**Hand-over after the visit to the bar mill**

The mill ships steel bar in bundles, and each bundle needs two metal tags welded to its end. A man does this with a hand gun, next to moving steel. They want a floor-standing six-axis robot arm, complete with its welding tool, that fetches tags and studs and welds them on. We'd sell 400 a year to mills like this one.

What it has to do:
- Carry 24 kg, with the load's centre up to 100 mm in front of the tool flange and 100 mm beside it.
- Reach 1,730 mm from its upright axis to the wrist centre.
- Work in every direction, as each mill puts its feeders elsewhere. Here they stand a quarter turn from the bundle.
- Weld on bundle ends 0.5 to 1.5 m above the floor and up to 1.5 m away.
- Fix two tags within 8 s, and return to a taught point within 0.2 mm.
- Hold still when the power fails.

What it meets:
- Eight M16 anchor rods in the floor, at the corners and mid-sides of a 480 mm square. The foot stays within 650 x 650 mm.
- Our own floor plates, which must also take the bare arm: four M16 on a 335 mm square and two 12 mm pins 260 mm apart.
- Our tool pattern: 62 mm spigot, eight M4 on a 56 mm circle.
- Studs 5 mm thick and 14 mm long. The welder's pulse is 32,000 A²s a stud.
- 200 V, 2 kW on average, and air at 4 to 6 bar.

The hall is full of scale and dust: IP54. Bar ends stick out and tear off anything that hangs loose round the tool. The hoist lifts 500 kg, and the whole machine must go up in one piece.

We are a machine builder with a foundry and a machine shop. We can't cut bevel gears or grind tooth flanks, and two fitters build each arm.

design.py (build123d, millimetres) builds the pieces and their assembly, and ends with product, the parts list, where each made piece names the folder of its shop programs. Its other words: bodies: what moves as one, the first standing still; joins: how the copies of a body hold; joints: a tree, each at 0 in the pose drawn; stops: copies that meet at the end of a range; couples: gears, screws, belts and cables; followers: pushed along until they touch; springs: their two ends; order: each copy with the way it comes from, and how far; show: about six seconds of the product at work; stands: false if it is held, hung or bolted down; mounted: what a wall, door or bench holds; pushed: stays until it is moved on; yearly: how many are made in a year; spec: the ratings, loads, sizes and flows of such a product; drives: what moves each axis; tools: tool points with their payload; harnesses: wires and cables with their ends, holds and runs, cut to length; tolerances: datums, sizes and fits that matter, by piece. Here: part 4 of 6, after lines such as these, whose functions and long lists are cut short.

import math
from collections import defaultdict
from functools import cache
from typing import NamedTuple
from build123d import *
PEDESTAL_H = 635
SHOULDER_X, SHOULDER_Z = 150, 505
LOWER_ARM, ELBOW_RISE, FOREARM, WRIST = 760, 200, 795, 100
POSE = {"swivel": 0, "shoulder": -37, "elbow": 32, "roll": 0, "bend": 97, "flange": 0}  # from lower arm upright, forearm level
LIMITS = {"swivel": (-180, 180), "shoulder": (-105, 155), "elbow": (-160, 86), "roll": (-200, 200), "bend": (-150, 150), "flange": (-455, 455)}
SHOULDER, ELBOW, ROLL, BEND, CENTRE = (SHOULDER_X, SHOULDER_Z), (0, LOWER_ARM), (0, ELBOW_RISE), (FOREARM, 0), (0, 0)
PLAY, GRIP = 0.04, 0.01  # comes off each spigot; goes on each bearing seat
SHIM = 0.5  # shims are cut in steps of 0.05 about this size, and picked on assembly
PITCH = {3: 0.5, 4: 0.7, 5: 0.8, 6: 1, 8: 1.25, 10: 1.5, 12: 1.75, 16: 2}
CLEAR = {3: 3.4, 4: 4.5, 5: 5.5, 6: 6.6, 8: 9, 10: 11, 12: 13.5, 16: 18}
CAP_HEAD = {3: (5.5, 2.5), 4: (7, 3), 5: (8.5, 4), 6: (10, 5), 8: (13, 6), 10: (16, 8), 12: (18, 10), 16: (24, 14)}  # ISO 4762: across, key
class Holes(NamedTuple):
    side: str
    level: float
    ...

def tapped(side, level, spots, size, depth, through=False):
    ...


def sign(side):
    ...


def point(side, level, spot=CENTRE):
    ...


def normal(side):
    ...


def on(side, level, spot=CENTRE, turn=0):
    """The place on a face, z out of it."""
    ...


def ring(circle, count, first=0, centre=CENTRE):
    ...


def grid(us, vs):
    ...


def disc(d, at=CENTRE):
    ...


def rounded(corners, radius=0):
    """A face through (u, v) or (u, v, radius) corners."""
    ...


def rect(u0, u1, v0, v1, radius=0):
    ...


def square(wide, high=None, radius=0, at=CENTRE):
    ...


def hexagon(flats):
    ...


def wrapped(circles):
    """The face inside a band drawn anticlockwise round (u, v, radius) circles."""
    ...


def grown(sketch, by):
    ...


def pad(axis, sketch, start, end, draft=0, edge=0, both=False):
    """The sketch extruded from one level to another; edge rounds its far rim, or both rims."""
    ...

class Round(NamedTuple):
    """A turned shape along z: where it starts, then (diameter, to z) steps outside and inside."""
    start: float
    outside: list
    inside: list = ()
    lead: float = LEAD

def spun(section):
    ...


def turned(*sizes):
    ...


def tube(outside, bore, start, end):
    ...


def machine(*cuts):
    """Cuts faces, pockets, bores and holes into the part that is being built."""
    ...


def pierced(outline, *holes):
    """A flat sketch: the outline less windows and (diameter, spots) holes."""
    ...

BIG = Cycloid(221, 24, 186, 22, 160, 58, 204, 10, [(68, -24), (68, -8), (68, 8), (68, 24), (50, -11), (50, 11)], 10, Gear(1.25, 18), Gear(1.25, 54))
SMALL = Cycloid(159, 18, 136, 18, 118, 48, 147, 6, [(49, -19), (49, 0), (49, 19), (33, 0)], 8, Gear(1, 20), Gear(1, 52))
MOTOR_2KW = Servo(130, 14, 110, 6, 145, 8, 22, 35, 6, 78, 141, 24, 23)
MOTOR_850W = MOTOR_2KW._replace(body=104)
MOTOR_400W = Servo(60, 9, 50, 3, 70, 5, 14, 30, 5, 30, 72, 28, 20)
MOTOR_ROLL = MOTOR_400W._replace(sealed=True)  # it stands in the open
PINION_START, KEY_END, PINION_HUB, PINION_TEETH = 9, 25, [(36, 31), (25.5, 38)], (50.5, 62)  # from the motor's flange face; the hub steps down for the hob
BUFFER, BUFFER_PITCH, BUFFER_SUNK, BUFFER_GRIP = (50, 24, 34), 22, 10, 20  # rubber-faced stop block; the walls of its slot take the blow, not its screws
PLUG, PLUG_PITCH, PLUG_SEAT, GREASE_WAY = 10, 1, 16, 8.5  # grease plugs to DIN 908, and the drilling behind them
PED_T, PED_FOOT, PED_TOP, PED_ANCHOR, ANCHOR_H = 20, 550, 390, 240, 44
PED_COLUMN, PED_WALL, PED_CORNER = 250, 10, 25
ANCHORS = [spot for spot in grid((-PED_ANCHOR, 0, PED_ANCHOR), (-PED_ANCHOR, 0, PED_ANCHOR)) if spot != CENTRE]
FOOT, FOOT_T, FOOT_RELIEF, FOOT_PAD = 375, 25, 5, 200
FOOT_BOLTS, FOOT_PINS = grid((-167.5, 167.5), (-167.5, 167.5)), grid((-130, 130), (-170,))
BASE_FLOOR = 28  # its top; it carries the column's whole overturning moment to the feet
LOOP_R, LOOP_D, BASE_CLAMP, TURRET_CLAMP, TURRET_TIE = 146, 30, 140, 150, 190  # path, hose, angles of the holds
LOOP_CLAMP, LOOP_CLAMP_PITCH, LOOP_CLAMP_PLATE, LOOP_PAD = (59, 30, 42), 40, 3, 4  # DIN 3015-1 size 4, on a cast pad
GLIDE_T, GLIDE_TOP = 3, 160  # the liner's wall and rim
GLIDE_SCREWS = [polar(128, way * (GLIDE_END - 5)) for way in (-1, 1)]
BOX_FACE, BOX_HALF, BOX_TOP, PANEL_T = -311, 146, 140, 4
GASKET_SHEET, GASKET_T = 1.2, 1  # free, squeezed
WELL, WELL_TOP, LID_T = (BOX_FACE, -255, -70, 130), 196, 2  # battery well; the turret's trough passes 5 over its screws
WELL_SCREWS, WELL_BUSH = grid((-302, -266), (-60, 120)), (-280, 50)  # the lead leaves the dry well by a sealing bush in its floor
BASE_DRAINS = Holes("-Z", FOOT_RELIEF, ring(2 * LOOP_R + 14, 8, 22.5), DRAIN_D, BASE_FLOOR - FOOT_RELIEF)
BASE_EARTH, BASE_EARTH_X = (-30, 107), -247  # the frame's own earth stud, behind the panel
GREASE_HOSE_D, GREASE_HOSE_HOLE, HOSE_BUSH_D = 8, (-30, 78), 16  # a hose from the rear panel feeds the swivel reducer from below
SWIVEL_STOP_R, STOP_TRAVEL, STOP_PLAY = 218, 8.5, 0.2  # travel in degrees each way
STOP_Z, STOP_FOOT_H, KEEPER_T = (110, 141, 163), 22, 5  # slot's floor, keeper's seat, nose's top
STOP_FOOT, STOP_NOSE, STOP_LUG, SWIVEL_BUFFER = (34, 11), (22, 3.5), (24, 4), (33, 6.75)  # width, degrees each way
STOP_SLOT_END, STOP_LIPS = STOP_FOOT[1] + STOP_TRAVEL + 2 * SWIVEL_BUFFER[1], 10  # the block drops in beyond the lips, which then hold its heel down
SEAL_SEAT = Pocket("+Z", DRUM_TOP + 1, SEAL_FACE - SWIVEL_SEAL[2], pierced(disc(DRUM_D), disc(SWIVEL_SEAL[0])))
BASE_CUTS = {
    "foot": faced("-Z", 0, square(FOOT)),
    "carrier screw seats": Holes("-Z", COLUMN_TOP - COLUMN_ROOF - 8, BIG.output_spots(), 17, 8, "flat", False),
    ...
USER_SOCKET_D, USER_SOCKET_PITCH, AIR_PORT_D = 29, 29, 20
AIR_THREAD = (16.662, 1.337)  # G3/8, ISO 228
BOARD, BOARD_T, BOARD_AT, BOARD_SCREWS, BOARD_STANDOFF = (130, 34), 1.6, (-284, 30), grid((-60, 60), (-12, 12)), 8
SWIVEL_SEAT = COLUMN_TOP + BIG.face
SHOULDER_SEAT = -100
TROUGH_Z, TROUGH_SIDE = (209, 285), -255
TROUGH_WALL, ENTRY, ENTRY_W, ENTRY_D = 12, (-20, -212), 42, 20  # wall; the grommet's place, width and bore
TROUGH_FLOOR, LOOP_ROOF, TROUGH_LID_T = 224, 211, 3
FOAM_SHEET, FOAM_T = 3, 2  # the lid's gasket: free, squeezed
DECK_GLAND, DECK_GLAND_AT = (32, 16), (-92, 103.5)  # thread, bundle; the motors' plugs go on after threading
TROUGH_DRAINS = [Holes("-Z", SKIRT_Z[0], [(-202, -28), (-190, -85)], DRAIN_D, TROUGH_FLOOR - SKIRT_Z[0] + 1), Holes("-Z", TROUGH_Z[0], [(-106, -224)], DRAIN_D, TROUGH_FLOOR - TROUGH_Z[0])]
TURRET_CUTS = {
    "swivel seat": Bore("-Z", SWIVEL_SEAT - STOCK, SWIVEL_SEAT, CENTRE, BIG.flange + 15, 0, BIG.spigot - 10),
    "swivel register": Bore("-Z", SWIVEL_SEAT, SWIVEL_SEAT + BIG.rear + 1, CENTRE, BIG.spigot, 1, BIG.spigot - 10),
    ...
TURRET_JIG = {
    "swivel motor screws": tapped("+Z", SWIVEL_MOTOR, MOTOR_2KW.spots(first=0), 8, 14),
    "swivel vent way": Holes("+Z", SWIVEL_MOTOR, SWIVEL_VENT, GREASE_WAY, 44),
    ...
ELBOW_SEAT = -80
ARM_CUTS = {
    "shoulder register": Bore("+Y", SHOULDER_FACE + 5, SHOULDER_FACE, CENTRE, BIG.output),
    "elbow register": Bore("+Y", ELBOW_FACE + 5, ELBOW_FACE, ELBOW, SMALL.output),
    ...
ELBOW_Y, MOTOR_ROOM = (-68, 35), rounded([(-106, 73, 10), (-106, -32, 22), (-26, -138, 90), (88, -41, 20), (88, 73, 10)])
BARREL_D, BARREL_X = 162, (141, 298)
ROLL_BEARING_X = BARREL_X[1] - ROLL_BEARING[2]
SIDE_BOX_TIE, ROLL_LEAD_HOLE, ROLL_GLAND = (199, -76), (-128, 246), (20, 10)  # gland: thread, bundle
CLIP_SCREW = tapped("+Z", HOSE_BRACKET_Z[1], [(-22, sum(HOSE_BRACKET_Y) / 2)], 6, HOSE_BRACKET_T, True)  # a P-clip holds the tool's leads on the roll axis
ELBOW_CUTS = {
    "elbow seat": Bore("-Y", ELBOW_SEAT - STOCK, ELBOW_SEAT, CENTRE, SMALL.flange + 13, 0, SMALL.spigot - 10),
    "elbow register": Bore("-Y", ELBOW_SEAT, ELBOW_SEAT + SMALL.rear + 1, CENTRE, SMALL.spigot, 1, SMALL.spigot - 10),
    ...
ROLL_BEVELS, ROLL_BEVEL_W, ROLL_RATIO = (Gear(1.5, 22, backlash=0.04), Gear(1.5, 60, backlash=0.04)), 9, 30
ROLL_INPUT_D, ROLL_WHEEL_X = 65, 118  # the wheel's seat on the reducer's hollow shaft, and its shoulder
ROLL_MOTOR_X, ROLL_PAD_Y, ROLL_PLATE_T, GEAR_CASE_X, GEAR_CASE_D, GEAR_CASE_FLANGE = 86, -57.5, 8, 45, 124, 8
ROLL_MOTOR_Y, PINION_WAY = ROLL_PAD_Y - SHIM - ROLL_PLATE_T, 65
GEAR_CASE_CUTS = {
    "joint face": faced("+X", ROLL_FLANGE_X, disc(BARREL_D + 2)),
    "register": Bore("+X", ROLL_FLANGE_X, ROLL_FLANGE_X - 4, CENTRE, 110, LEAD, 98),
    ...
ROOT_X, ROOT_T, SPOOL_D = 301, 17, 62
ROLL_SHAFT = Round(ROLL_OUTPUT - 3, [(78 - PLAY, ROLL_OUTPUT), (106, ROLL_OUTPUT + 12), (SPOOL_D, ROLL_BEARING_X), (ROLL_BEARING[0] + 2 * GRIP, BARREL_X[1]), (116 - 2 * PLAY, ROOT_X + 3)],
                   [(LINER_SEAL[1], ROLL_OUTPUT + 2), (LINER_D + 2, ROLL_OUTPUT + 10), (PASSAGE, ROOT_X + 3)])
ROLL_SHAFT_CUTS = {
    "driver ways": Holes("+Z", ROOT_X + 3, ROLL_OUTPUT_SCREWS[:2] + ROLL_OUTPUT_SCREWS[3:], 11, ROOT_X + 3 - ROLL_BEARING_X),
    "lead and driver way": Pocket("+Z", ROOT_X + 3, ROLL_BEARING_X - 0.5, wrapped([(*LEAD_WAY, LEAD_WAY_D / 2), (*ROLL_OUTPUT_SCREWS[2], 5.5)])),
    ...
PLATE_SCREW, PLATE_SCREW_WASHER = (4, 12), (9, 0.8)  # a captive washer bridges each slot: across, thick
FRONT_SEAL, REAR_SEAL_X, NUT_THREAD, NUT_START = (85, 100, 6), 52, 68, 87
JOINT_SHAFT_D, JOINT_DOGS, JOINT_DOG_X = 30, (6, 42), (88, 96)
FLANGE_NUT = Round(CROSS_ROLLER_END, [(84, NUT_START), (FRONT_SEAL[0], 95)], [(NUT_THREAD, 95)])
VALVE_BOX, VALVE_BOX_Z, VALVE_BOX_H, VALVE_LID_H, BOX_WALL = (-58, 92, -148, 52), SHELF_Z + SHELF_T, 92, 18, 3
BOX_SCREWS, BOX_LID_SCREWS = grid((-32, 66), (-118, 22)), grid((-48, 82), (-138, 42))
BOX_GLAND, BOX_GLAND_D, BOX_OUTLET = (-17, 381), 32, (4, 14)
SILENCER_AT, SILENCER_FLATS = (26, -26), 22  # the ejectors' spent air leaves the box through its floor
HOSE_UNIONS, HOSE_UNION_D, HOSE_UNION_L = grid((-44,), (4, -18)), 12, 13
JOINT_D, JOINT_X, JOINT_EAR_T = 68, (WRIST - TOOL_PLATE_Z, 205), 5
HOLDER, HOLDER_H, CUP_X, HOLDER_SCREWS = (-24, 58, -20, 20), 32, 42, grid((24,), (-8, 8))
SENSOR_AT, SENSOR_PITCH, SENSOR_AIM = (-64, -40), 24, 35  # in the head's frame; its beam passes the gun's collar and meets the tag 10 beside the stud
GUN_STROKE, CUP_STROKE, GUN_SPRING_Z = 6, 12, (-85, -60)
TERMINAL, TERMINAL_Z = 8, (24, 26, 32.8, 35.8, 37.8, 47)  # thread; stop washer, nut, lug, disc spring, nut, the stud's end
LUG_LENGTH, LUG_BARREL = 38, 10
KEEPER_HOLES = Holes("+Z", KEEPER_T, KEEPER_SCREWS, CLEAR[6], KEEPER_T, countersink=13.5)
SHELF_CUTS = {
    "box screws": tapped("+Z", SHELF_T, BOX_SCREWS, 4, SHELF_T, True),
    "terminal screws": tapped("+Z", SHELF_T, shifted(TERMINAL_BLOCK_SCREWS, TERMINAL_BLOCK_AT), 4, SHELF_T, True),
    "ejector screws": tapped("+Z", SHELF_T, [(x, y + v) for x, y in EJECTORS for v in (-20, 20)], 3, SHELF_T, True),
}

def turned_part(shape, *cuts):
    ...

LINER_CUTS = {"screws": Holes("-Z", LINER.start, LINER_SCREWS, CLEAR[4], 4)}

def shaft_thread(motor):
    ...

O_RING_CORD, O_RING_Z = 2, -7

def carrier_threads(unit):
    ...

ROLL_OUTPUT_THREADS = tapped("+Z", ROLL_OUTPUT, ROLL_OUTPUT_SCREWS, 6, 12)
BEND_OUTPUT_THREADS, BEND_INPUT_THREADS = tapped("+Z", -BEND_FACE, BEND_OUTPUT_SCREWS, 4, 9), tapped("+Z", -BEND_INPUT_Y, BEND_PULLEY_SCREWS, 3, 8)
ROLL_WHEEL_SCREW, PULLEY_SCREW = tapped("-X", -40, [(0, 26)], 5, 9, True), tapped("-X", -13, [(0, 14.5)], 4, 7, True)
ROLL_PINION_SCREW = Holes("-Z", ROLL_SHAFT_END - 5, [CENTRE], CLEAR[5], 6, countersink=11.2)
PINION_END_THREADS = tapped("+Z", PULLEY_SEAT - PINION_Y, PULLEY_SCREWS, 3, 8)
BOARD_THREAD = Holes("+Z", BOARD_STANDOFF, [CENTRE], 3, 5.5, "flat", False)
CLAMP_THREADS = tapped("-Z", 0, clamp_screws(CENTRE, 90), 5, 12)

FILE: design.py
def make_rotary_joint_shaft():
    with BuildPart() as part:
        add(turned(JOINT_DOG_X[0] - 4, [(JOINT_SHAFT_D, JOINT_X[0] + 6.05), (40, JOINT_X[1] - 8.05)], (), 1))
        add(pad("Z", square(*JOINT_DOGS, 2), *JOINT_DOG_X[::-1], edge=1))
    return part.part


def make_terminal_boot():
    """It lies in the lug's frame, and grips the upper nut and the lug's barrel."""
    axis, skirt, top = LUG_BARREL / 2 - 0.5, TERMINAL_Z[0] + 1 - TERMINAL_Z[2], TERMINAL_Z[-1] + 1 - TERMINAL_Z[2]
    with BuildPart() as part:
        add(turned(skirt, [(28, 7), (19, top + 2)], (), 1))
        add(pad("X", rect(-7.5, 7.5, -4, axis + 7, 3), 0, LUG_LENGTH + 6))
        add(turned(skirt, [(24.4, 5), (14.4, top)], (), 0), mode=Mode.SUBTRACT)
        add(pad("X", wrapped([(0, skirt, 4.8), (0, axis, 4.8)]), 0, LUG_LENGTH + 6), mode=Mode.SUBTRACT)
    return part.part


BOX_LID_THREADS = tapped("+Z", VALVE_BOX_Z + VALVE_BOX_H, BOX_LID_SCREWS, 4, 12)


def box_shell(closed, rim):
    inside = closed + math.copysign(BOX_WALL, rim - closed)
    with BuildPart() as part:
        add(pad("Z", rect(*VALVE_BOX, 7), rim, closed, edge=3))
        add(pad("Z", grown(rect(*VALVE_BOX, 7), -BOX_WALL), rim, inside), mode=Mode.SUBTRACT)
        add([pad("Z", square(15, radius=4, at=spot), rim, inside) for spot in BOX_LID_SCREWS])
    return part.part


def make_valve_box():
    with BuildPart() as part:
        add(box_shell(VALVE_BOX_Z, VALVE_BOX_Z + VALVE_BOX_H))
        machine(BOX_LID_THREADS, Holes("-Y", VALVE_BOX[2], [BOX_GLAND], BOX_GLAND_D + 0.5, BOX_WALL), Holes("-Z", VALVE_BOX_Z, [BOX_OUTLET], BOX_GLAND_D + 0.5, BOX_WALL),
                Holes("-Z", VALVE_BOX_Z, [SILENCER_AT], round(AIR_THREAD[0]), BOX_WALL),
                Holes("-Z", VALVE_BOX_Z, HOSE_UNIONS, HOSE_UNION_D + 0.5, BOX_WALL), *[Holes("-Z", VALVE_BOX_Z, holes.spots, CLEAR[holes.d], BOX_WALL) for holes in SHELF_CUTS.values()])
    return part.part


def make_valve_box_lid():
    top = VALVE_BOX_Z + VALVE_BOX_H + VALVE_LID_H
    with BuildPart() as part:
        add(box_shell(top, top - VALVE_LID_H))
        machine(Holes("+Z", top, BOX_LID_SCREWS, CLEAR[4], VALVE_LID_H, counterbore=(8, 6)))
    return part.part


def make_gland(thread, bundle):
    with BuildPart() as part:
        add(turned(-8, [(thread, 0), (thread + 3, 0.7 * thread), (thread, 0.9 * thread)], (), 1))
        extrude(hexagon(thread + 4), 5)
        extrude(disc(bundle), 30, both=True, mode=Mode.SUBTRACT)
    return part.part


def make_vacuum_ejector():
    with BuildPart() as part:
        extrude(square(16, 70, 2), 22)
        add(pad("Z", square(15, 28, 2), 22, 48, edge=1))  # solenoid valve
        machine(Holes("+Z", 22, grid((0,), (-20, 20)), CLEAR[3], 22))
    return part.part


def make_silencer():
    with BuildPart() as part:
        add(turned(-9, [(AIR_THREAD[0], 1)]))
        extrude(hexagon(SILENCER_FLATS), 5)
        add(pad("Z", disc(11), -9, 3), mode=Mode.SUBTRACT)  # the bore ends at the sintered disc
    return part.part


def make_diamond_pin(d, length, head, land, seated):
    neck = seated - 0.5
    relief = rounded([(land / 2, -d / 2), (d, -d / 2), (d, d / 2), (land / 2, d / 2), (0.4 * d, 0)])
    with BuildPart() as part:
        add(turned(0, [(d, neck), (head, length)], (), d / 10))
        with PolarLocations(0, 2):
            add(pad("Z", relief, neck, length), mode=Mode.SUBTRACT)
    return part.part


def make_weld_lug():
    with BuildPart() as part:
        extrude(pierced(wrapped([(0, 0, 8), (16, 0, 4.5)]), disc(8.4)), TERMINAL_Z[3] - TERMINAL_Z[2])
        add(pad("X", disc(LUG_BARREL, (0, LUG_BARREL / 2 - 0.5)), 15, LUG_LENGTH))
        machine(Holes("+X", LUG_LENGTH, [(0, LUG_BARREL / 2 - 0.5)], 7, 17, "flat", False))
    return part.part


def make_cup_guide():
    return turned(-24, [(20, -HOLDER_H / 2), (16 - PLAY, 20)], [(12.1, 20)])


CUP_THREAD = tapped("-Z", -104, [CENTRE], 8, 10)


def make_cup_rod():
    air_way = [Holes("-Z", -104, [CENTRE], 3, 131, through=False), Holes("+X", 7.5, [(0, 25)], 2.5, 7.5)]
    return turned_part(Round(-104, [(14, -94), (26, -88), (15, -24 - CUP_STROKE), (12, 20), (15, 30)]), *air_way, CUP_THREAD)


def make_tag_cup():
    return spun(rounded([(1.5, 8), (4, 8), (4, 0), (8, 0), (8, -8), (18, -11, 2), (12, -17, 1), (19, -21, 2), (18, -30), (16.5, -30), (9, -20), (1.5, -12)]))


def make_tag_sensor():
    with BuildPart() as part:
        add(pad("Z", square(38, 38, 4), 0, 30, edge=2))
        add(pad("Y", disc(14, (0, 10)), -18, -22))  # lens
        machine(Holes("+Z", 30, ring(SENSOR_PITCH, 2), CLEAR[4], 30, counterbore=(8, 13)))
    return part.part


def make_cap_screw(size, length):
    head, key = CAP_HEAD[size]
    with BuildPart() as part:
        add(turned(-length, [(size, 0), (head, size)], (), 0.3))
        add(pad("Z", hexagon(key), size, 0.45 * size), mode=Mode.SUBTRACT)
    return part.part


def make_plate_screw():
    with BuildPart() as part:
        add(make_cap_screw(*PLATE_SCREW))
        add(pad("Z", disc(PLATE_SCREW_WASHER[0]), -PLATE_SCREW_WASHER[1], 0))
    return part.part


def make_countersunk_screw(size, length):
    with BuildPart() as part:
        add(spun(rounded([(0, 0), (1.12 * size, 0), (size / 2, -0.62 * size), (size / 2, -length), (0, -length)])))
        extrude(hexagon(0.625 * size), -0.45 * size, mode=Mode.SUBTRACT)
    return part.part


def make_set_screw(size, length):
    with BuildPart() as part:
        add(turned(-length, [(size, 0)]))
        extrude(hexagon(size / 2), -2, mode=Mode.SUBTRACT)
    return part.part


def make_washer(bore, outside, thick):
    return tube(outside, bore, 0, thick)


def make_spring_pin(d, length):
    return turned(0, [(d + PLAY, length)], [(d / 2, length)], d / 10)  # as it sits in its hole


def make_pin(d, length):
    return turned(0, [(d, length)], (), d / 10)


# ================================================================ frames of the links, in the pose
FLOOR = Location()
BASE = Pos(0, 0, PEDESTAL_H)
TURRET = BASE * Rot(0, 0, POSE["swivel"])
LOWER = TURRET * Pos(SHOULDER_X, 0, SHOULDER_Z) * Rot(0, POSE["shoulder"], 0)
UPPER = LOWER * Pos(0, 0, LOWER_ARM) * Rot(0, POSE["elbow"], 0)
BARREL = UPPER * Pos(0, 0, ELBOW_RISE)
FORK = BARREL * Rot(POSE["roll"], 0, 0)
HAND = FORK * Pos(FOREARM, 0, 0) * Rot(0, POSE["bend"], 0)
SPINDLE = HAND * Rot(POSE["flange"], 0, 0)
TOOL = SPINDLE * Pos(WRIST, 0, 0) * Rot(0, -90, 0)


def at(frame, *spot):
    return list((frame * Pos(*spot)).position)


def way(frame, direction):
    return list((frame * Pos(normal(direction) if isinstance(direction, str) else Vector(direction).normalized())).position - frame.position)


# ================================================================ parts list
BLUE, BLACK, ZINC, STEEL = "#1272cc paint", "black paint", "zinc steel", "steel"
S235, S355, DC01, C45 = "mild steel S235", "structural steel S355", "steel DC01", "steel C45"
CASE_STEEL, CRMO, A356, AL6061 = "case-hardening steel 16MnCr5", "alloy steel 42CrMo4", "aluminium A356", "aluminium 6061-T6"
MADE = {
    "Pedestal foot": (S235, BLUE), "Pedestal column": (S235, BLUE), "Pedestal rib": (S235, BLUE), "Pedestal top": (S235, BLUE),
    "Base": ("cast iron", BLUE), "Connector panel": (DC01, ZINC), "Small blanking plate": (DC01, ZINC), "Large blanking plate": (DC01, ZINC),
    "Panel gasket": ("rubber NBR", "black rubber"), "Battery lid": (DC01, BLUE), "Lid gasket": ("rubber NBR", "black rubber"), "Battery board": ("FR4", "green plastic"),
    "Swivel stop": (CRMO, "blackened steel"), "Stop keeper": (S355, BLUE), "Loop liner": ("HDPE", "white plastic"),
    "Small plate gasket": ("rubber NBR", "black rubber"), "Large plate gasket": ("rubber NBR", "black rubber"), "Trough gasket": ("foam", "black rubber"),
    "Turret": ("ductile iron", BLUE), "Trough lid": (DC01, BLUE), "Trough cover": (DC01, BLUE), "Transport bracket": (S355, "#f0cf14 paint"),
    "Large input pinion": (CASE_STEEL, STEEL), "Small input pinion": (CASE_STEEL, STEEL),
    "Lower arm": ("ductile iron", BLUE), "Lower arm cover": (DC01, BLUE),
    "Elbow housing": (A356, BLUE), "Elbow cover": (A356, BLUE), "User plate": (DC01, BLUE), "Hose bracket": (S355, BLUE),
    "Roll gear case": (A356, BLUE), "Roll motor plate": (AL6061, "aluminium"), "Roll shaft": (C45, STEEL), "Bore liner": (C45, "blackened steel"),
    "Forearm": (A356, BLUE), "Bend belt cover": (AL6061, BLUE), "Flange belt cover": (AL6061, BLUE), "Cover gasket": ("rubber NBR", "black rubber"), "Motor plate": (S235, ZINC),
    "Bend pulley": (AL6061, "aluminium"), "Bend pulley cap": (AL6061, "aluminium"), "Flange pulley": (AL6061, "aluminium"), "Flange pulley rim": (AL6061, "aluminium"),
    "Centring ring": (AL6061, "aluminium"), "Trunnion": (C45, STEEL), "Bearing spacer": (C45, STEEL), "Eccentric sleeve": (CRMO, STEEL),
    "Motor shim": (DC01, STEEL), "Trunnion shim": (DC01, STEEL), "Cap shim": (DC01, STEEL), "Mouth ring": ("acetal (POM)", "black plastic"),
    "Wrist body": (A356, BLUE), "Wrist cap": (AL6061, BLUE), "Tool flange": (CRMO, STEEL), "Flange nut": (C45, "blackened steel"),
    "Shelf": (AL6061, BLUE), "Shelf post": (C45, "blackened steel"),
    "Tool adapter": (AL6061, "aluminium"), "Tool plate": (AL6061, BLUE), "Head cheek": (AL6061, BLUE), "Gun holder": (AL6061, BLUE),
    "Gun barrel": ("acetal (POM)", "#1272cc plastic"), "Gun plunger": ("brass C360", "brass"), "Stud chuck": ("phosphor bronze", "copper"), "Gun spring": ("spring steel", STEEL),
}
PIECES = {name: {"folder": name.lower().replace(" ", "_"), "material": material, "finish": finish} for name, (material, finish) in MADE.items()}


def thread(male, d, pitch, start, end):
    return {"male": male, "d": d, "pitch": pitch, "from": [0, 0, start], "to": [0, 0, end]}


def threads(holes):
    return [{"male": False, "d": holes.d, "pitch": holes.pitch, "from": list(point(holes.side, holes.level, spot)),
             "to": list(point(holes.side, holes.level - sign(holes.side) * holes.depth, spot))} for spot in holes.spots]


def buy(name, sold_as, grams, finish=STEEL, material="steel", **more):
    PIECES[name] = {"bought": sold_as, "grams": grams, "finish": finish, "material": material, **more}


PIECES["Tool flange"]["threads"] = [thread(True, NUT_THREAD, 1, NUT_START, 94)]
PIECES["Flange nut"]["threads"] = [thread(False, NUT_THREAD, 1, FLANGE_NUT.start, 95)]
PIECES["Gun plunger"]["threads"] = [thread(True, TERMINAL, PITCH[TERMINAL], TERMINAL_Z[1], TERMINAL_Z[-1])]
MOTORS = {"Large": MOTOR_2KW, "Elbow": MOTOR_850W, "Roll": MOTOR_ROLL, "Wrist": MOTOR_400W}
for size, sold_as, grams in (
        ("Large", "AC servo motor 200 V 2 kW, 12.7 N m rated, 36 N m peak, 4000 rpm, with 24 V brake 20 N m and absolute encoder", (7800, 3200, 1700, 300)),
        ("Elbow", "AC servo motor 200 V 850 W, 5.4 N m rated, 14 N m peak, 4000 rpm, with 24 V brake 10 N m and absolute encoder", (4400, 1800, 1400, 300)),
        ("Roll", "AC servo motor 200 V 400 W IP65 with M12 sockets, 1.27 N m rated, 4.4 N m peak, 6000 rpm, with 24 V brake 1.3 N m and absolute encoder", (920, 300, 400, 90)),
        ("Wrist", "AC servo motor 200 V 400 W, 1.27 N m rated, 4.4 N m peak, 6000 rpm, with 24 V brake 1.3 N m and absolute encoder", (900, 300, 400, 80))):
    buy(f"{size} motor stator", sold_as, grams[0], BLACK)
    buy(f"{size} motor rotor", sold_as, grams[1], threads=threads(shaft_thread(MOTORS[size])))
    buy(f"{size} motor brake", sold_as, grams[2], BLACK)
    buy(f"{size} motor encoder", sold_as, grams[3], "black plastic", "PBT-GF30")
CYCLOIDS = {"Large": BIG, "Small": SMALL}
for size, sold_as, grams in (
        ("Large", "cycloidal reducer RV-125N, 121:1, 1225 N m rated, 3063 N m peak, sealed, with angular-contact main bearings for 3430 N m", (5500, 7200, 400)),
        ("Small", "cycloidal reducer RV-42N, 105:1, 412 N m rated, 1029 N m peak, sealed, with angular-contact main bearings for 1660 N m", (2200, 3350, 250))):
    buy(f"{size} reducer case", sold_as, grams[0], BLUE)
    buy(f"{size} reducer carrier", sold_as, grams[1], threads=threads(carrier_threads(CYCLOIDS[size])))
    buy(f"{size} reducer crank gear", sold_as, grams[2])
    PIECES[f"{size} O-ring"] = {"bought": f"ORING {CYCLOIDS[size].spigot - 1.6 * O_RING_CORD:g}x{O_RING_CORD}"}
# No catalogue unit of this size passes 50 mm: the reducer's maker builds it for the arm. It shares the gear case's grease, so no seal drags on its input.
ROLL_UNIT = f"strain wave reducer size 40, {ROLL_RATIO}:1, built to order with a 61 mm hollow shaft, open input and sealed crossed roller bearing"
buy("Roll reducer case", ROLL_UNIT, 2000, BLUE)
buy("Roll flexspline", ROLL_UNIT, 1200, threads=threads(ROLL_OUTPUT_THREADS))
buy("Roll wave generator", ROLL_UNIT, 800)
BEND_UNIT = "flat strain wave reducer size 25, 80:1, sealed, with crossed roller bearing"
buy("Bend reducer case", BEND_UNIT, 600)
buy("Bend circular spline", BEND_UNIT, 450, threads=threads(BEND_OUTPUT_THREADS))
buy("Bend wave generator", BEND_UNIT, 250, threads=threads(BEND_INPUT_THREADS))
# The shop cuts no bevels and grinds no flanks: a gear maker supplies these three pairs, matched and marked with their mounting distances.
buy("Roll bevel pinion", "spiral bevel gear to order, module 1.5, 22 teeth, case-hardened and ground", 80)
buy("Roll bevel wheel", "spiral bevel ring gear to order, module 1.5, 60 teeth, case-hardened and ground", 270, threads=threads(ROLL_WHEEL_SCREW))
buy("Wrist bevel pinion", "straight bevel pinion shaft to order, module 1.25, 15 teeth, case-hardened and ground", 42, threads=threads(PINION_END_THREADS))
buy("Wrist bevel wheel", "straight bevel gear to order, module 1.25, 32 teeth, case-hardened and ground", 50)
buy("Flange pinion shaft", "spur pinion shaft to order, module 1, 15 teeth, case-hardened, flanks ground to ISO 1328 grade 4", 70)
buy("Flange gear", "spur ring gear to order, module 1, 85 teeth, case-hardened, bore and flanks ground to ISO 1328 grade 4", 235)
buy("Wheel pin", "heavy coiled spring pin ISO 8748 4x20", 1.5, material="spring steel")
buy("Pulley pin", "heavy coiled spring pin ISO 8748 3x10", 0.4, material="spring steel")
buy("Wheel shim", "shim ring DIN 988 65x85, picked about 0.5", 9)
buy("Sleeve shim", "shim ring DIN 988 20x28, picked about 0.5", 1.2)
buy("Motor pulley", "flanged timing pulley HTD 18-5M-09, bore 14 with keyway", 22, "aluminium", "aluminium", threads=threads(PULLEY_SCREW))
buy("Bend belt", "toothed belt HTD 850-5M-09", 30, "black rubber", "rubber CR")
buy("Flange belt", "toothed belt HTD 725-5M-09", 26, "black rubber", "rubber CR")

for name, sold_as, grams in (("Roll bearing", "ball bearing 6822-2RS C3 110x140x16", 500), ("Ear bearing", "ball bearing 6813-2RS 65x85x10", 130), ("Pinion bearing", "ball bearing 6901 12x24x6", 11),
                             ("Needle bearing", "needle roller bearing NKI 12/16 12x24x16", 33), ("Input bearing", "double-row angular-contact ball bearing 3003-2RS 17x35x14", 55),
                             ("Flange bearing", "crossed roller bearing RA8008 80x96x8", 110)):
    buy(f"{name} inner ring", sold_as, 0.4 * grams)
    buy(f"{name} outer ring", sold_as, 0.6 * grams)
buy("Passage seal", "radial shaft seal 55x68x5 NBR", 12, "black rubber", "rubber NBR")
buy("Flange seal", "radial shaft seal 85x100x6 NBR", 22, "black rubber", "rubber NBR")
buy("Sealing cap", "rubber-cased sealing cap VK 30x8", 8, "black rubber", "rubber NBR")
buy("Driver cap", "rubber-cased sealing cap VK 20x7", 4, "black rubber", "rubber NBR")
buy("Root washer", "hardened washer ISO 7092 10.5x18x1.6", 2)
buy("Diamond pin", "hardened locating pin 4x12, straight, with a diamond head 3.95", 1)
buy("Foot diamond pin", "hardened locating pin 12x50, shank p6, with a diamond head 11.95", 33)
buy("Motor plate screw", "socket cap screw M4x12 with captive washer ISO 10644, precoated with thread lock", 2.4,
    threads=[thread(True, PLATE_SCREW[0], PITCH[PLATE_SCREW[0]], -PLATE_SCREW_WASHER[1], -PLATE_SCREW[1])])
buy("Blanking plug", "rubber blanking plug for a 6.6 hole", 0.3, "black rubber", "rubber NBR")
buy("Anchor stud", "anchor rod M16 8.8, drawn from the floor up", 70, BLUE, threads=[thread(True, 16, PITCH[16], 0, ANCHOR_H)])
buy("Stop buffer", "rubber-faced steel stop buffer 50x24x34", 210, "black rubber")
buy("Swivel buffer", "crash buffer of aluminium honeycomb with polyurethane faces, cut to 33x21x51, crushes at 38 kN over 27 mm", 32, "aluminium", "aluminium")
buy("Swivel seal", "V-ring VL-375 NBR, for seats of 365 to 385", 42, "black rubber", "rubber NBR")
buy("Drain plug", "push-in EPDM duckbill drain valve for an 8 hole", 0.3, "black rubber", "rubber EPDM")
buy("Hose bush", "rubber bush 16x9, bore 8", 2, "black rubber", "rubber NBR")
buy("Loop clamp", "two-part block clamp DIN 3015-1 size 4, bore 30, with steel cover plate", 80, "black plastic", "PA6")
buy("Grease plug", "screw plug DIN 908 M10x1, precoated with sealant", 8, ZINC, threads=[thread(True, PLUG, PLUG_PITCH, 0, -8)])
buy("Encoder inlet", "heavy-duty connector, bulkhead housing 6B with flange gasket, modular insert 34 + PE 160 V 10 A and screen frame", 130, "light grey paint", "aluminium")
buy("Power inlet", "heavy-duty connector, bulkhead housing 16B with flange gasket and insert 40 + PE 500 V 16 A", 220, "light grey paint", "aluminium")
buy("User socket", "round connector JL05-2A20-29, 17 pins, with cap", 45, "aluminium", "aluminium")
buy("Air port", "bulkhead union G3/8 to 8 mm tube", 45, "brass", "brass", threads=[thread(False, *AIR_THREAD, 12, 1), thread(True, AIR_PORT_D, 1, 0, -14)])
buy("Air plug", "screw plug DIN 908 G3/8", 16, "brass", "brass", threads=[thread(True, *AIR_THREAD, 12, 4)])
buy("Air port nut", "lock nut M20x1", 6, "brass", "brass", threads=[thread(False, AIR_PORT_D, 1, 0, 4)])
buy("Grease inlet", "bulkhead union M10x1 to 8 mm tube, with screw plug", 12, "brass", "brass", threads=[thread(True, 10, 1, 0, -14)])
buy("Grease inlet nut", "lock nut M10x1", 3, "brass", "brass", threads=[thread(False, 10, 1, 0, 4)])
buy("Grease elbow", "swivel elbow M10x1 to 8 mm tube", 25, "brass", "brass", threads=[thread(True, PLUG, PLUG_PITCH, 0, -8)])
buy("Earth lock washer", "serrated lock washer DIN 6798 A4.3", 0.2, ZINC)
buy("Earth bar", "brass earth bar, 8 ways to 6 mm2", 95, "brass", "brass")
buy("Terminal boot", "silicone insulating boot for an M8 lug", 9, "#1272cc rubber", "silicone")
buy("Terminal washer", "brass washer DIN 9021 8.4x24x2", 7, "brass", "brass")
buy("Terminal nut", "brass hexagon nut DIN 934 M8", 5, "brass", "brass", threads=[thread(False, TERMINAL, PITCH[TERMINAL], 0, 6.8)])
buy("Weld lug", "copper cable lug DIN 46235 8-25", 16, "copper", "copper")
buy("Terminal spring washer", "conical spring washer DIN 6796 8.4x18x2, drawn pressed flat", 3, ZINC)
buy("Lead grommet", "rubber grommet 18x4, bore 10", 2, "black rubber", "rubber NBR")
buy("Conduit grommet", "slit D-shaped cable-entry grommet, ribbed for corrugated conduit NW29", 15, "black rubber", "rubber EPDM")
buy("Entry grommet", "slit cable-entry grommet 42x42, bore 20", 34, "black rubber", "rubber EPDM")
buy("Deck gland", "split cable gland M32x1.5 IP65, grips 13 to 16", 25, "black plastic", "PA6", threads=[thread(True, DECK_GLAND[0], 1.5, 0, -8)])
buy("Lead clip", "rubber-lined P-clip DIN 3016 18x20", 22, ZINC)
buy("Terminal block", "screw terminal block 800 V, 2 ways 35 mm2 125 A and 6 ways 1.5 mm2", 150, "light grey plastic", "PA6")
buy("Hose union", "push-in bulkhead union M12x1 for 4 mm tube", 14, "brass", "brass", threads=[thread(True, HOSE_UNION_D, 1, 0, -HOSE_UNION_L)])
buy("Hose union nut", "lock nut M12x1", 2, "brass", "brass", threads=[thread(False, HOSE_UNION_D, 1, 0, 4)])
JOINT_UNIT = "rotary joint with slip rings 2 x 100 A (6 kA pulsed at rest) and 6 x 2 A, two vacuum passages and flying leads"
buy("Rotary joint housing", JOINT_UNIT, 600, BLUE, "aluminium")
buy("Rotary joint shaft", JOINT_UNIT, 400)
buy("Roll gland", "split cable gland M20x1.5 IP65, with an insert for two cables", 14, "black plastic", "PA6", threads=[thread(True, ROLL_GLAND[0], 1.5, 0, -8)])
buy("Sealing bush", "rubber membrane cable bush 13x9, seals on leads of 4 to 7", 2, "black rubber", "rubber NBR")
buy("Conduit clamp", "conduit clamp NW29 with M5 inserts", 25, "black plastic", "PA6", threads=threads(CLAMP_THREADS))
buy("Tie mount", "screw-on cable tie mount", 1, "black plastic", "PA6")
buy("Valve box", "ABS enclosure 200x150x110 IP65, with cut-outs", 330, "#e6e4e6 plastic", "ABS", threads=threads(BOX_LID_THREADS))
buy("Valve box lid", "lid for ABS enclosure 200x150", 130, "#e6e4e6 plastic", "ABS")
for name, grips in (("Box gland", "18 to 25"), ("Outlet gland", "13 to 20")):
    buy(name, f"cable gland M32x1.5, grips {grips}", 30, "white plastic", "PA6", threads=[thread(True, BOX_GLAND_D, 1.5, 0, -8)])
buy("Gland nut", "lock nut M32x1.5", 4, "white plastic", "PA6", threads=[thread(False, BOX_GLAND_D, 1.5, 0, 4)])
buy("Vacuum ejector", "vacuum ejector with solenoid valve 24 V 1 W", 70, "light grey plastic", "PBT-GF30")
buy("Silencer", "flat exhaust silencer G3/8 with a sintered bronze disc", 22, "brass", "brass", threads=[thread(True, *AIR_THREAD, 0, -9)])
buy("Silencer nut", "lock nut G3/8", 6, "brass", "brass", threads=[thread(False, *AIR_THREAD, 0, 4)])
buy("Cup guide", "spring plunger for suction cups, 12 mm stroke", 40, BLUE)
buy("Cup rod", "spring plunger for suction cups, 12 mm stroke", 60, BLUE, "aluminium", threads=threads(CUP_THREAD))
buy("Tag cup", "bellows suction cup 36 mm NBR, M8 stem", 14, "#1272cc rubber", "rubber NBR", threads=[thread(True, 8, 1.25, 0, 8)])
buy("Tag sensor", "photoelectric sensor 24 V 0.5 W, M8 plug", 60, BLUE, "PBT-GF30")
buy("Board standoff", f"blind self-clinching standoff BSO-M3-{BOARD_STANDOFF}", 0.7, ZINC, threads=threads(BOARD_THREAD))
PIECES.update({"Foot washer": {"bought": "ISO7089 M16"}, "Anchor nut": {"bought": "ISO4032 M16", "finish": BLUE}, "Root pin": {"bought": "ISO2338 8x20"},
               "Earth screw": {"bought": "ISO4762 M4x6"}, "Foot pin": {"bought": "ISO2338 12x50"}, "Tool pin": {"bought": "ISO2338 4x12"}, "Stud stop pin": {"bought": "ISO2338 4x30"},
               "Gun key": {"bought": "ISO2338 4x10"}, "Mouth ring pin": {"bought": "ISO2338 4x12"}, "Liner washer": {"bought": "ISO7089 M4"}})

# ================================================================ where each copy sits, in the order of assembly
# Liquid gasket seals the motor flanges, reducer faces, roll gear case, elbow cover, user plate, trunnion and wrist cap; it isn't drawn
# Each gear room is filled on one side of its gears and vented on the other; the bend reducer is sealed for life.
PLACES, BODIES, JOINS, JOINTS, COUPLES, DRIVES, STOPS, SPRINGS = defaultdict(list), defaultdict(list, base=[]), [], [], [], [], [], []


def fit(piece, body, *places):
    """Places copies of a piece on a body, and gives their names."""
    names = [f"{piece}-{len(PLACES[piece]) + k + 1}" for k in range(len(places))]
    PLACES[piece] += places
    BODIES[body] += names
    return names


def put(names, frame=None, side="+Z", travel=60):
    return {"put": names, "from": way(frame, side), "travel": travel} if frame else {"put": names}


def steer(names, frame, *moves):
    """Brought in by several straight moves, given from its place outward."""
    return {"put": names, "path": [list(Vector(at(frame, *move)) - frame.position) for move in moves]}


def mount(piece, body, place, side="+Z", travel=60, join=()):
    """One copy, brought from that side of its own frame; join: the copy that holds it, and how."""
    names = fit(piece, body, place)
    if join:
        JOINS.append([*names, *join])
    return put(names, place, side, travel)


def group(name, steps, frame, *way_in):
    return [{"group": name, "steps": steps}, (put if isinstance(way_in[0], str) else steer)([f"@{name}"], frame, *way_in)]


def screws(size, length, body, frame, holes, rise=0, kind="Cap screw", reach=2, locked=False):
    """A screw in each of the holes, its head so far above their mouth. Set screws, countersunk ones and all that spin get thread lock."""
    locked = locked or kind != "Cap screw" or body.endswith(("rotor", "input"))
    name = f"{kind} M{size}x{length}" + " with thread lock" * locked
    PIECES[name] = {"bought": {"Cap screw": "ISO4762", "Countersunk screw": "ISO10642", "Set screw": "ISO4026"}[kind] + f" M{size}x{length}"}
    level = holes.level + sign(holes.side) * (rise - (holes.counterbore[1] if holes.counterbore else 0))
    return put(fit(name, body, *[frame * on(holes.side, level, spot) for spot in holes.spots]), frame, holes.side, length + reach)


def heads(side, level, spots):
    return Holes(side, level, spots, 0, 0)


def plugs(body, frame, ports):
    seat = Pos(0, 0, -ports.counterbore[1] if ports.counterbore else 0)
    return put(fit("Grease plug", body, *[frame * on(ports.side, ports.level, spot) * seat for spot in ports.spots]), frame, ports.side, 15)


def bearing(name, inner, outer, place, side, travel=40):
    """inner, outer: each ring's body, and the copy that it is pressed to unless it slides or is clamped."""
    rings = fit(f"{name} inner ring", inner[0], place) + fit(f"{name} outer ring", outer[0], place)
    JOINS.extend([ring_name, seat[1], "press"] for ring_name, seat in zip(rings, (inner, outer)) if seat[1])
    return put(rings, place, side, travel)


TIES, MOTOR_COPIES = {}, {}


def tie_mounts(body, frame, holes, turns):
    """A mount over each hole, turned as named; the bundle lies on its bridge, along its y."""
    steps = []
    for spot, (name, turn) in zip(holes.spots, turns.items()):
        place = frame * on(holes.side, holes.level, spot, turn)
        steps.append(mount("Tie mount", body, place, travel=12))
        TIES[name] = (*steps[-1]["put"], place)
    return steps + [screws(4, 8, body, frame, holes, 2)]


def hinge(name, parent, child, frame, side="+Z"):
    JOINTS.append({"name": name, "type": "hinge", "on": parent, "moves": child, "at": at(frame, 0, 0, 0), "axis": way(frame, side)})
    if name in LIMITS:
        JOINTS[-1]["range"] = [limit - POSE[name] for limit in LIMITS[name]]


def servo(size, axis, body, place, rating, turn=0, spin=0):
    """A motor on its flange at that place; rating: rated and peak N m and degrees a second at the joint."""
    fixed = [name for part in ("stator", "brake", "encoder") for name in fit(f"{size} motor {part}", body, place * Rot(0, 0, turn))]
    rotor = fit(f"{size} motor rotor", f"{axis} rotor", place * Rot(0, 0, spin))
    hinge(f"{axis} rotor", body, f"{axis} rotor", place)
    MOTOR_COPIES[axis] = fixed, MOTORS[size], place * Rot(0, 0, turn)
    DRIVES.append({"joint": axis, "by": [fixed[0], *rotor], "rated": rating[0], "peak": rating[1], "speed": rating[2], "brake": True, **({"with": "bend"} if axis == "flange" else {})})
    return put([fixed[0], *rotor, *fixed[1:]])


def motor_screws(motor, body, place):
    return screws(motor.screw, 25 if motor.screw == 8 else 16, body, place, heads("-Z", -motor.flange_t, motor.spots()), reach=motor.body + motor.brake)


def cycloid(size, axis, housing, link, seat, sense):
    """The case goes on the housing, the carrier on the link. sense: the carrier's turn about the unit's z for a turn of the axis."""
    unit = CYCLOIDS[size]
    carrier = seat * Rot(0, 0, sense * POSE[axis])
    names = fit(f"{size} reducer case", housing, seat) + fit(f"{size} reducer carrier", link, carrier)
    for k, spot in enumerate(unit.crank_spots()):
        crank, angle = f"{axis} crank {k + 1}", 90 + 120 * k
        place = carrier * Pos(*spot) * Rot(0, 0, angle + 180 + (180 + angle * unit.pinion.teeth) / unit.crank.teeth)
        names += fit(f"{size} reducer crank gear", crank, place)
        hinge(crank, link, crank, place)
        COUPLES.append({"follows": crank, "drive": axis, "ratio": -sense * unit.pins, "between": [names[-1], names[0 if axis != "shoulder" else 1]], "unit": True})
    sealed = [put(names), mount(f"{size} O-ring", housing, seat * Pos(0, 0, O_RING_Z), "-Z", 25)]
    return [*group(f"{axis} reducer", sealed, seat, "+Z", 70), screws(unit.case_screw, 40 if unit is BIG else 30, housing, seat, heads("+Z", unit.flange_t, unit.case_spots()))]


def cycloid_motor(size, motor, axis, housing, seat, sense, rating, turn):
    unit, rotor = CYCLOIDS[size], f"{axis} rotor"
    place = seat * Pos(0, 0, -unit.motor)
    spin = sense * POSE[axis]
    steps = [servo(motor, axis, housing, place, rating, turn, spin), mount(f"{size} input pinion", rotor, place * Rot(0, 0, spin)),
             screws(6, 40, rotor, place, heads("+Z", PINION_TEETH[1], [CENTRE]))]
    COUPLES.append({"follows": rotor, "drive": axis, "ratio": sense * unit.ratio, "between": [*steps[1]["put"], *BODIES[f"{axis} crank 1"]], "planet": True})
    return [*group(f"{axis} motor", steps, place, "-Z", 180), motor_screws(MOTORS[motor], housing, place * Rot(0, 0, turn))]


for joint in (("swivel", "base", "turret", TURRET), ("shoulder", "turret", "lower arm", LOWER, "+Y"), ("elbow", "lower arm", "elbow", UPPER, "+Y"),
              ("roll", "elbow", "forearm", FORK * Pos(ROOT_X, 0, 0), "+X"), ("bend", "forearm", "wrist", HAND, "+Y"), ("flange", "wrist", "tool", SPINDLE * Pos(WRIST, 0, 0), "+X")):
    hinge(*joint)
SWIVEL_UNIT, SHOULDER_UNIT, ELBOW_UNIT = TURRET * on("-Z", SWIVEL_SEAT, turn=180), TURRET * on("-Y", SHOULDER_SEAT, SHOULDER), UPPER * on("-Y", ELBOW_SEAT)
PANEL = BASE * on("+X", BOX_FACE - GASKET_T - PANEL_T)
GREASE_ELBOW = BASE * on("-Z", BASE_CUTS["grease port"].level, turn=155)
TROUGH_LID = TURRET * Pos(0, 0, TROUGH_Z[1] + FOAM_T)
DECK_GLAND_SEAT, ENTRY_SEAT = TROUGH_LID * Pos(*DECK_GLAND_AT, TROUGH_LID_T), TURRET * Pos(*ENTRY, TROUGH_Z[1] - ENTRY_W / 2)
LEAD_CLIP = UPPER * Pos(*CLIP_SCREW.spots[0], CLIP_SCREW.level)
SQUEEZED = Pos(0, 0, (GASKET_T - GASKET_SHEET) / 2)  # a gasket is drawn into both of its faces
BOARD_PLACE = BASE * Pos(*BOARD_AT, WELL_TOP + GASKET_T + LID_T - BOARD_STANDOFF) * Rot(0, 0, 90) * Rot(180, 0, 0)
USER_PANEL = UPPER * on("-Y", ELBOW_Y[1] + 2 + PANEL_T)
ROLL_GLAND_SEAT = UPPER * on("-X", BARREL_X[0] + 5, ROLL_LEAD_HOLE)


def weld_pedestal():
    steps = [put(fit("Pedestal foot", "base", FLOOR)), mount("Pedestal column", "base", Pos(0, 0, PED_T), join=("Pedestal foot-1", "weld")),
             mount("Pedestal top", "base", Pos(0, 0, PEDESTAL_H - PED_T), join=("Pedestal column-1", "weld"))]
    for k in range(4):  # MAG fillet welds
        steps.append(mount("Pedestal rib", "base", Rot(0, 0, 90 * k) * on("-Y", PED_T / 2, (PED_COLUMN / 2, PED_T)), "+X", 160, ("Pedestal column-1", "weld")))
        JOINS.extend([f"Pedestal rib-{k + 1}", end, "weld"] for end in ("Pedestal foot-1", "Pedestal top-1"))
    studs, washers, nuts = (fit(piece, "base", *[Pos(*spot, z) for spot in ANCHORS]) for piece, z in (("Anchor stud", 0), ("Foot washer", PED_T), ("Anchor nut", PED_T + 3)))
    return [put(studs), *group("pedestal", steps, FLOOR, "+Z", 60), put(washers, FLOOR), put(nuts, FLOOR)]


def drain_plugs(body, casting, frame, *drains):
    names = fit("Drain plug", body, *[frame * Pos(*spot, holes.level + 1) for holes in drains for spot in holes.spots])
    JOINS.extend([name, casting, "press"] for name in names)
    return put(names, frame, "-Z", 15)


def loop_clamp(body, frame, holes, angle):
    place = frame * Rot(0, 0, angle) * on(holes.side, holes.level, (LOOP_R, 0))
    return [mount("Loop clamp", body, place, travel=140 if body == "base" else 50), screws(6, 55, body, frame, holes, LOOP_CLAMP[2] + LOOP_CLAMP_PLATE, locked=True)]


def earth_stud(place):
    return [mount(piece, "base", place * Pos(0, 0, z), travel=15) for piece, z in (("Earth lock washer", 0), ("Earth screw", 0.5))]


def fit_swivel():
    """The loop is laid and clamped at both ends, in sight, while the turret hangs over the open base; then the two are joined."""
    stop, keeper = BASE * Pos(0, 0, STOP_Z[0]), BASE * Pos(0, 0, STOP_Z[1])
    JOINTS.append({"name": "swivel stop", "type": "hinge", "on": "base", "moves": "swivel stop", "at": at(stop, 0, 0, 0), "axis": way(stop, "+Z"), "range": [-STOP_TRAVEL, STOP_TRAVEL]})
    STOPS.extend({"joint": "swivel stop", "at": side * STOP_TRAVEL, "between": ["Swivel stop-1", f"Swivel buffer-{k}"]} for k, side in ((1, -1), (2, 1)))
    slid = {"at": at(stop, 0, 0, 0), "axis": way(stop, "+Z"), "angle": (STOP_LIPS + STOP_SLOT_END) / 2}
    base = [put(fit("Base", "base", BASE)), drain_plugs("base", "Base-1", BASE, BASE_DRAINS, BASE_CUTS["box drain"]), {**mount("Swivel stop", "swivel stop", stop, travel=90), "turn": slid},
            *[mount("Swivel buffer", "base", stop * Rot(0, 0, side * (STOP_SLOT_END - SWIVEL_BUFFER[1])), travel=90, join=("Base-1", "glue")) for side in (-1, 1)],
            mount("Stop keeper", "base", keeper, travel=70), screws(6, 16, "base", keeper, KEEPER_HOLES, 0, "Countersunk screw"),
            screws(6, 10, "base", BASE, BASE_CUTS["earth terminal"]), *earth_stud(BASE * on("-X", BASE_EARTH_X, BASE_EARTH)),
            mount("Hose bush", "base", BASE * on("+X", -95, GREASE_HOSE_HOLE), travel=30, join=("Base-1", "press")), mount("Grease elbow", "base", GREASE_ELBOW, travel=140),
            mount("Sealing bush", "base", BASE * Pos(*WELL_BUSH, BASE_CUTS["well bush"].level), travel=80, join=("Base-1", "press")),
            mount("Swivel seal", "base", BASE * Pos(0, 0, SEAL_SEAT.floor), travel=20, join=("Base-1", "press")), mount("Loop liner", "base", BASE, travel=150),
            put(fit("Liner washer", "base", *[BASE * Pos(*spot, BASE_FLOOR + GLIDE_T) for spot in GLIDE_SCREWS]), BASE, travel=20),
            screws(4, 12, "base", BASE, BASE_CUTS["liner screws"], GLIDE_T + 0.8, locked=True), *loop_clamp("base", BASE, BASE_CUTS["loop clamp"], BASE_CLAMP)]
    bench = [put(fit("Turret", "turret", TURRET)), drain_plugs("turret", "Turret-1", TURRET, *TROUGH_DRAINS), *tie_mounts("turret", TURRET, TURRET_CUTS["loop tie mount"], {"loop": TURRET_TIE}),
             *tie_mounts("turret", TURRET, TURRET_CUTS["trough tie mount"], {"trough end": 180}), *tie_mounts("turret", TURRET, TURRET_JIG["deck tie mount"], {"deck": 90}),
             *cycloid("Large", "swivel", "turret", "base", SWIVEL_UNIT, 1), plugs("turret", TURRET, TURRET_JIG["swivel vent"]), plugs("turret", TURRET, TURRET_CUTS["shoulder vent"])]
    built, joined = group("base", base, BASE, "-Z", 80)
    bench += [built, *loop_clamp("turret", TURRET, TURRET_CUTS["loop clamp"], TURRET_CLAMP), joined, screws(10, 40, "base", BASE, BASE_CUTS["carrier screw seats"], -8)]
    motor = cycloid_motor("Large", "Large", "swivel", "turret", SWIVEL_UNIT, 1, (1225, 3063, 197), 45)
    motor[1] = steer(motor[1]["put"], TURRET, (0, 0, 66), (0, 55, 40), (0, 250, 0))
    washers = fit("Foot washer", "base", *[BASE * Pos(*spot, FOOT_T - 1) for spot in FOOT_BOLTS])
    bolts = screws(16, 45, "base", BASE, BASE_CUTS["bolt seats"], 1)["put"]
    pin, diamond = (mount(piece, "base", BASE * Pos(*spot, -PED_T), join=("Pedestal top-1", "press")) for piece, spot in zip(("Foot pin", "Foot diamond pin"), FOOT_PINS))
    return [diamond, *group("swivel", bench, BASE, "+Z", 60), pin,
            *[steer([name], BASE, (0, 0, 55), (x, y, 0)) for (x, y), *pair in zip(FOOT_BOLTS, washers, bolts) for name in pair], *motor]


def close_trough():
    lid = [put(fit("Trough lid", "turret", TROUGH_LID)), mount("Deck gland", "turret", DECK_GLAND_SEAT), mount("Gland nut", "turret", TROUGH_LID * Pos(*DECK_GLAND_AT, -4), "-Z", 15)]
    return [mount("Entry grommet", "turret", ENTRY_SEAT, travel=50),
            mount("Trough gasket", "turret", TROUGH_LID * Pos(0, 0, -(FOAM_T + FOAM_SHEET) / 2), travel=20), *group("trough lid", lid, TURRET, "+Z", 20),
            *[screws(5, 14, "turret", TURRET, holes, FOAM_T + TROUGH_LID_T) for holes in (TURRET_CUTS["trough lid screws"], TURRET_JIG["trough ledge screws"])]]


def fit_shoulder():
    arm = [put(fit("Lower arm", "lower arm", LOWER))]
    for joint, turn in (("shoulder", 180), ("elbow", 0)):
        holes = ARM_CUTS[f"{joint} buffer screws"]
        arm += [mount("Stop buffer", "lower arm", LOWER * on("+Y", holes.level, (0, holes.spots[0][1]), turn)), screws(10, 35, "lower arm", LOWER, holes, BUFFER_GRIP),
                plugs("lower arm", LOWER, ARM_CUTS[f"{joint} grease port"])]
    return [*cycloid("Large", "shoulder", "turret", "lower arm", SHOULDER_UNIT, -1),
            *cycloid_motor("Large", "Large", "shoulder", "turret", SHOULDER_UNIT, -1, (1225, 3063, 190), 180), *close_trough(),
            *group("lower arm", arm, LOWER, "-Y", 120), screws(10, 30, "lower arm", LOWER, ARM_CUTS["shoulder screws"])]


ROLL_MOTOR = BARREL * on("+Y", ROLL_MOTOR_Y, (ROLL_MOTOR_X, 0))


def fit_roll_drive():
    axis, apex = BARREL * on("+X", 0), BARREL * Pos(ROLL_MOTOR_X, 0, 0)
    wheel, pinion = apex * on("+X", 0, turn=180 / ROLL_BEVELS[1].teeth), apex * on("-Y", 0)
    hinge("roll input", "elbow", "roll input", axis * Pos(0, 0, BARREL_X[0]))
    unit = [put(fit("Roll reducer case", "elbow", axis) + fit("Roll flexspline", "forearm", FORK * on("+X", 0)) + fit("Roll wave generator", "roll input", axis)),
            mount("Wheel shim", "roll input", axis * Pos(0, 0, ROLL_WHEEL_X - SHIM), "-Z"),
            mount("Roll bevel wheel", "roll input", wheel, "-Z", join=("Roll wave generator-1", "press")), screws(5, 6, "roll input", wheel, ROLL_WHEEL_SCREW, -1, "Set screw")]
    shaft = [put(fit("Roll shaft", "forearm", FORK * on("+X", 0))),
             bearing("Roll bearing", ("forearm", "Roll shaft-1"), ("elbow", None), axis * Pos(0, 0, ROLL_BEARING_X), "-Z", 130),
             mount("Passage seal", "forearm", axis * Pos(0, 0, ROLL_SHAFT.start), "-Z", 20, ("Roll shaft-1", "press")),
             *tie_mounts("forearm", FORK * on("+X", 0), ROLL_SHAFT_CUTS["tie mount"], {"spool": 90})]
    motor = [servo("Roll", "roll", "elbow", ROLL_MOTOR, (66, 200, 410), -90), mount("Roll motor plate", "elbow", ROLL_MOTOR), motor_screws(MOTOR_400W, "elbow", ROLL_MOTOR),
             mount("Roll bevel pinion", "roll rotor", pinion, "-Z"), screws(5, 16, "roll rotor", pinion, ROLL_PINION_SCREW, 0, "Countersunk screw")]
    COUPLES.append({"follows": "roll input", "drive": "roll", "ratio": -ROLL_RATIO, "between": ["Roll wave generator-1", "Roll flexspline-1"], "unit": True})
    COUPLES.append({"follows": "roll rotor", "drive": "roll input", "ratio": ROLL_BEVELS[1].teeth / ROLL_BEVELS[0].teeth, "between": ["Roll bevel pinion-1", "Roll bevel wheel-1"]})
    return [*group("roll reducer", unit, axis, "-Z", 70), mount("Roll gear case", "elbow", BARREL, "-X"),
            screws(6, 30, "elbow", BARREL, GEAR_CASE_CUTS["screw seats"], -4), plugs("elbow", BARREL, GEAR_CASE_CUTS["grease ports"]),
            *group("roll shaft", shaft, axis, "+Z", 140), screws(6, 20, "forearm", FORK * on("+X", 0), ROLL_OUTPUT_THREADS, 12),
            mount("Bore liner", "elbow", axis, "-Z", 160), screws(4, 10, "elbow", axis, LINER_CUTS["screws"]),
            mount("Motor shim", "elbow", ROLL_MOTOR * Pos(0, 0, ROLL_PLATE_T), "-Z", 110),
            *group("roll motor", motor, ROLL_MOTOR, "-Z", 110), screws(5, 16, "elbow", BARREL, GEAR_CASE_CUTS["plate screws"], SHIM + ROLL_PLATE_T)]


def fit_elbow():
    bench = [put(fit("Elbow housing", "elbow", UPPER)), *tie_mounts("elbow", UPPER, heads("-Z", 265, [SIDE_BOX_TIE]), {"side box": 0}),
             *cycloid("Small", "elbow", "elbow", "lower arm", ELBOW_UNIT, 1),
             *cycloid_motor("Small", "Elbow", "elbow", "elbow", ELBOW_UNIT, 1, (412, 1029, 210), 0), plugs("elbow", UPPER, ELBOW_CUTS["vent"]), *fit_roll_drive(),
             mount("Roll gland", "elbow", ROLL_GLAND_SEAT, travel=10)]
    return [*group("elbow", bench, UPPER, "+Y", 150), screws(8, 25, "lower arm", LOWER, ARM_CUTS["elbow screws"])]
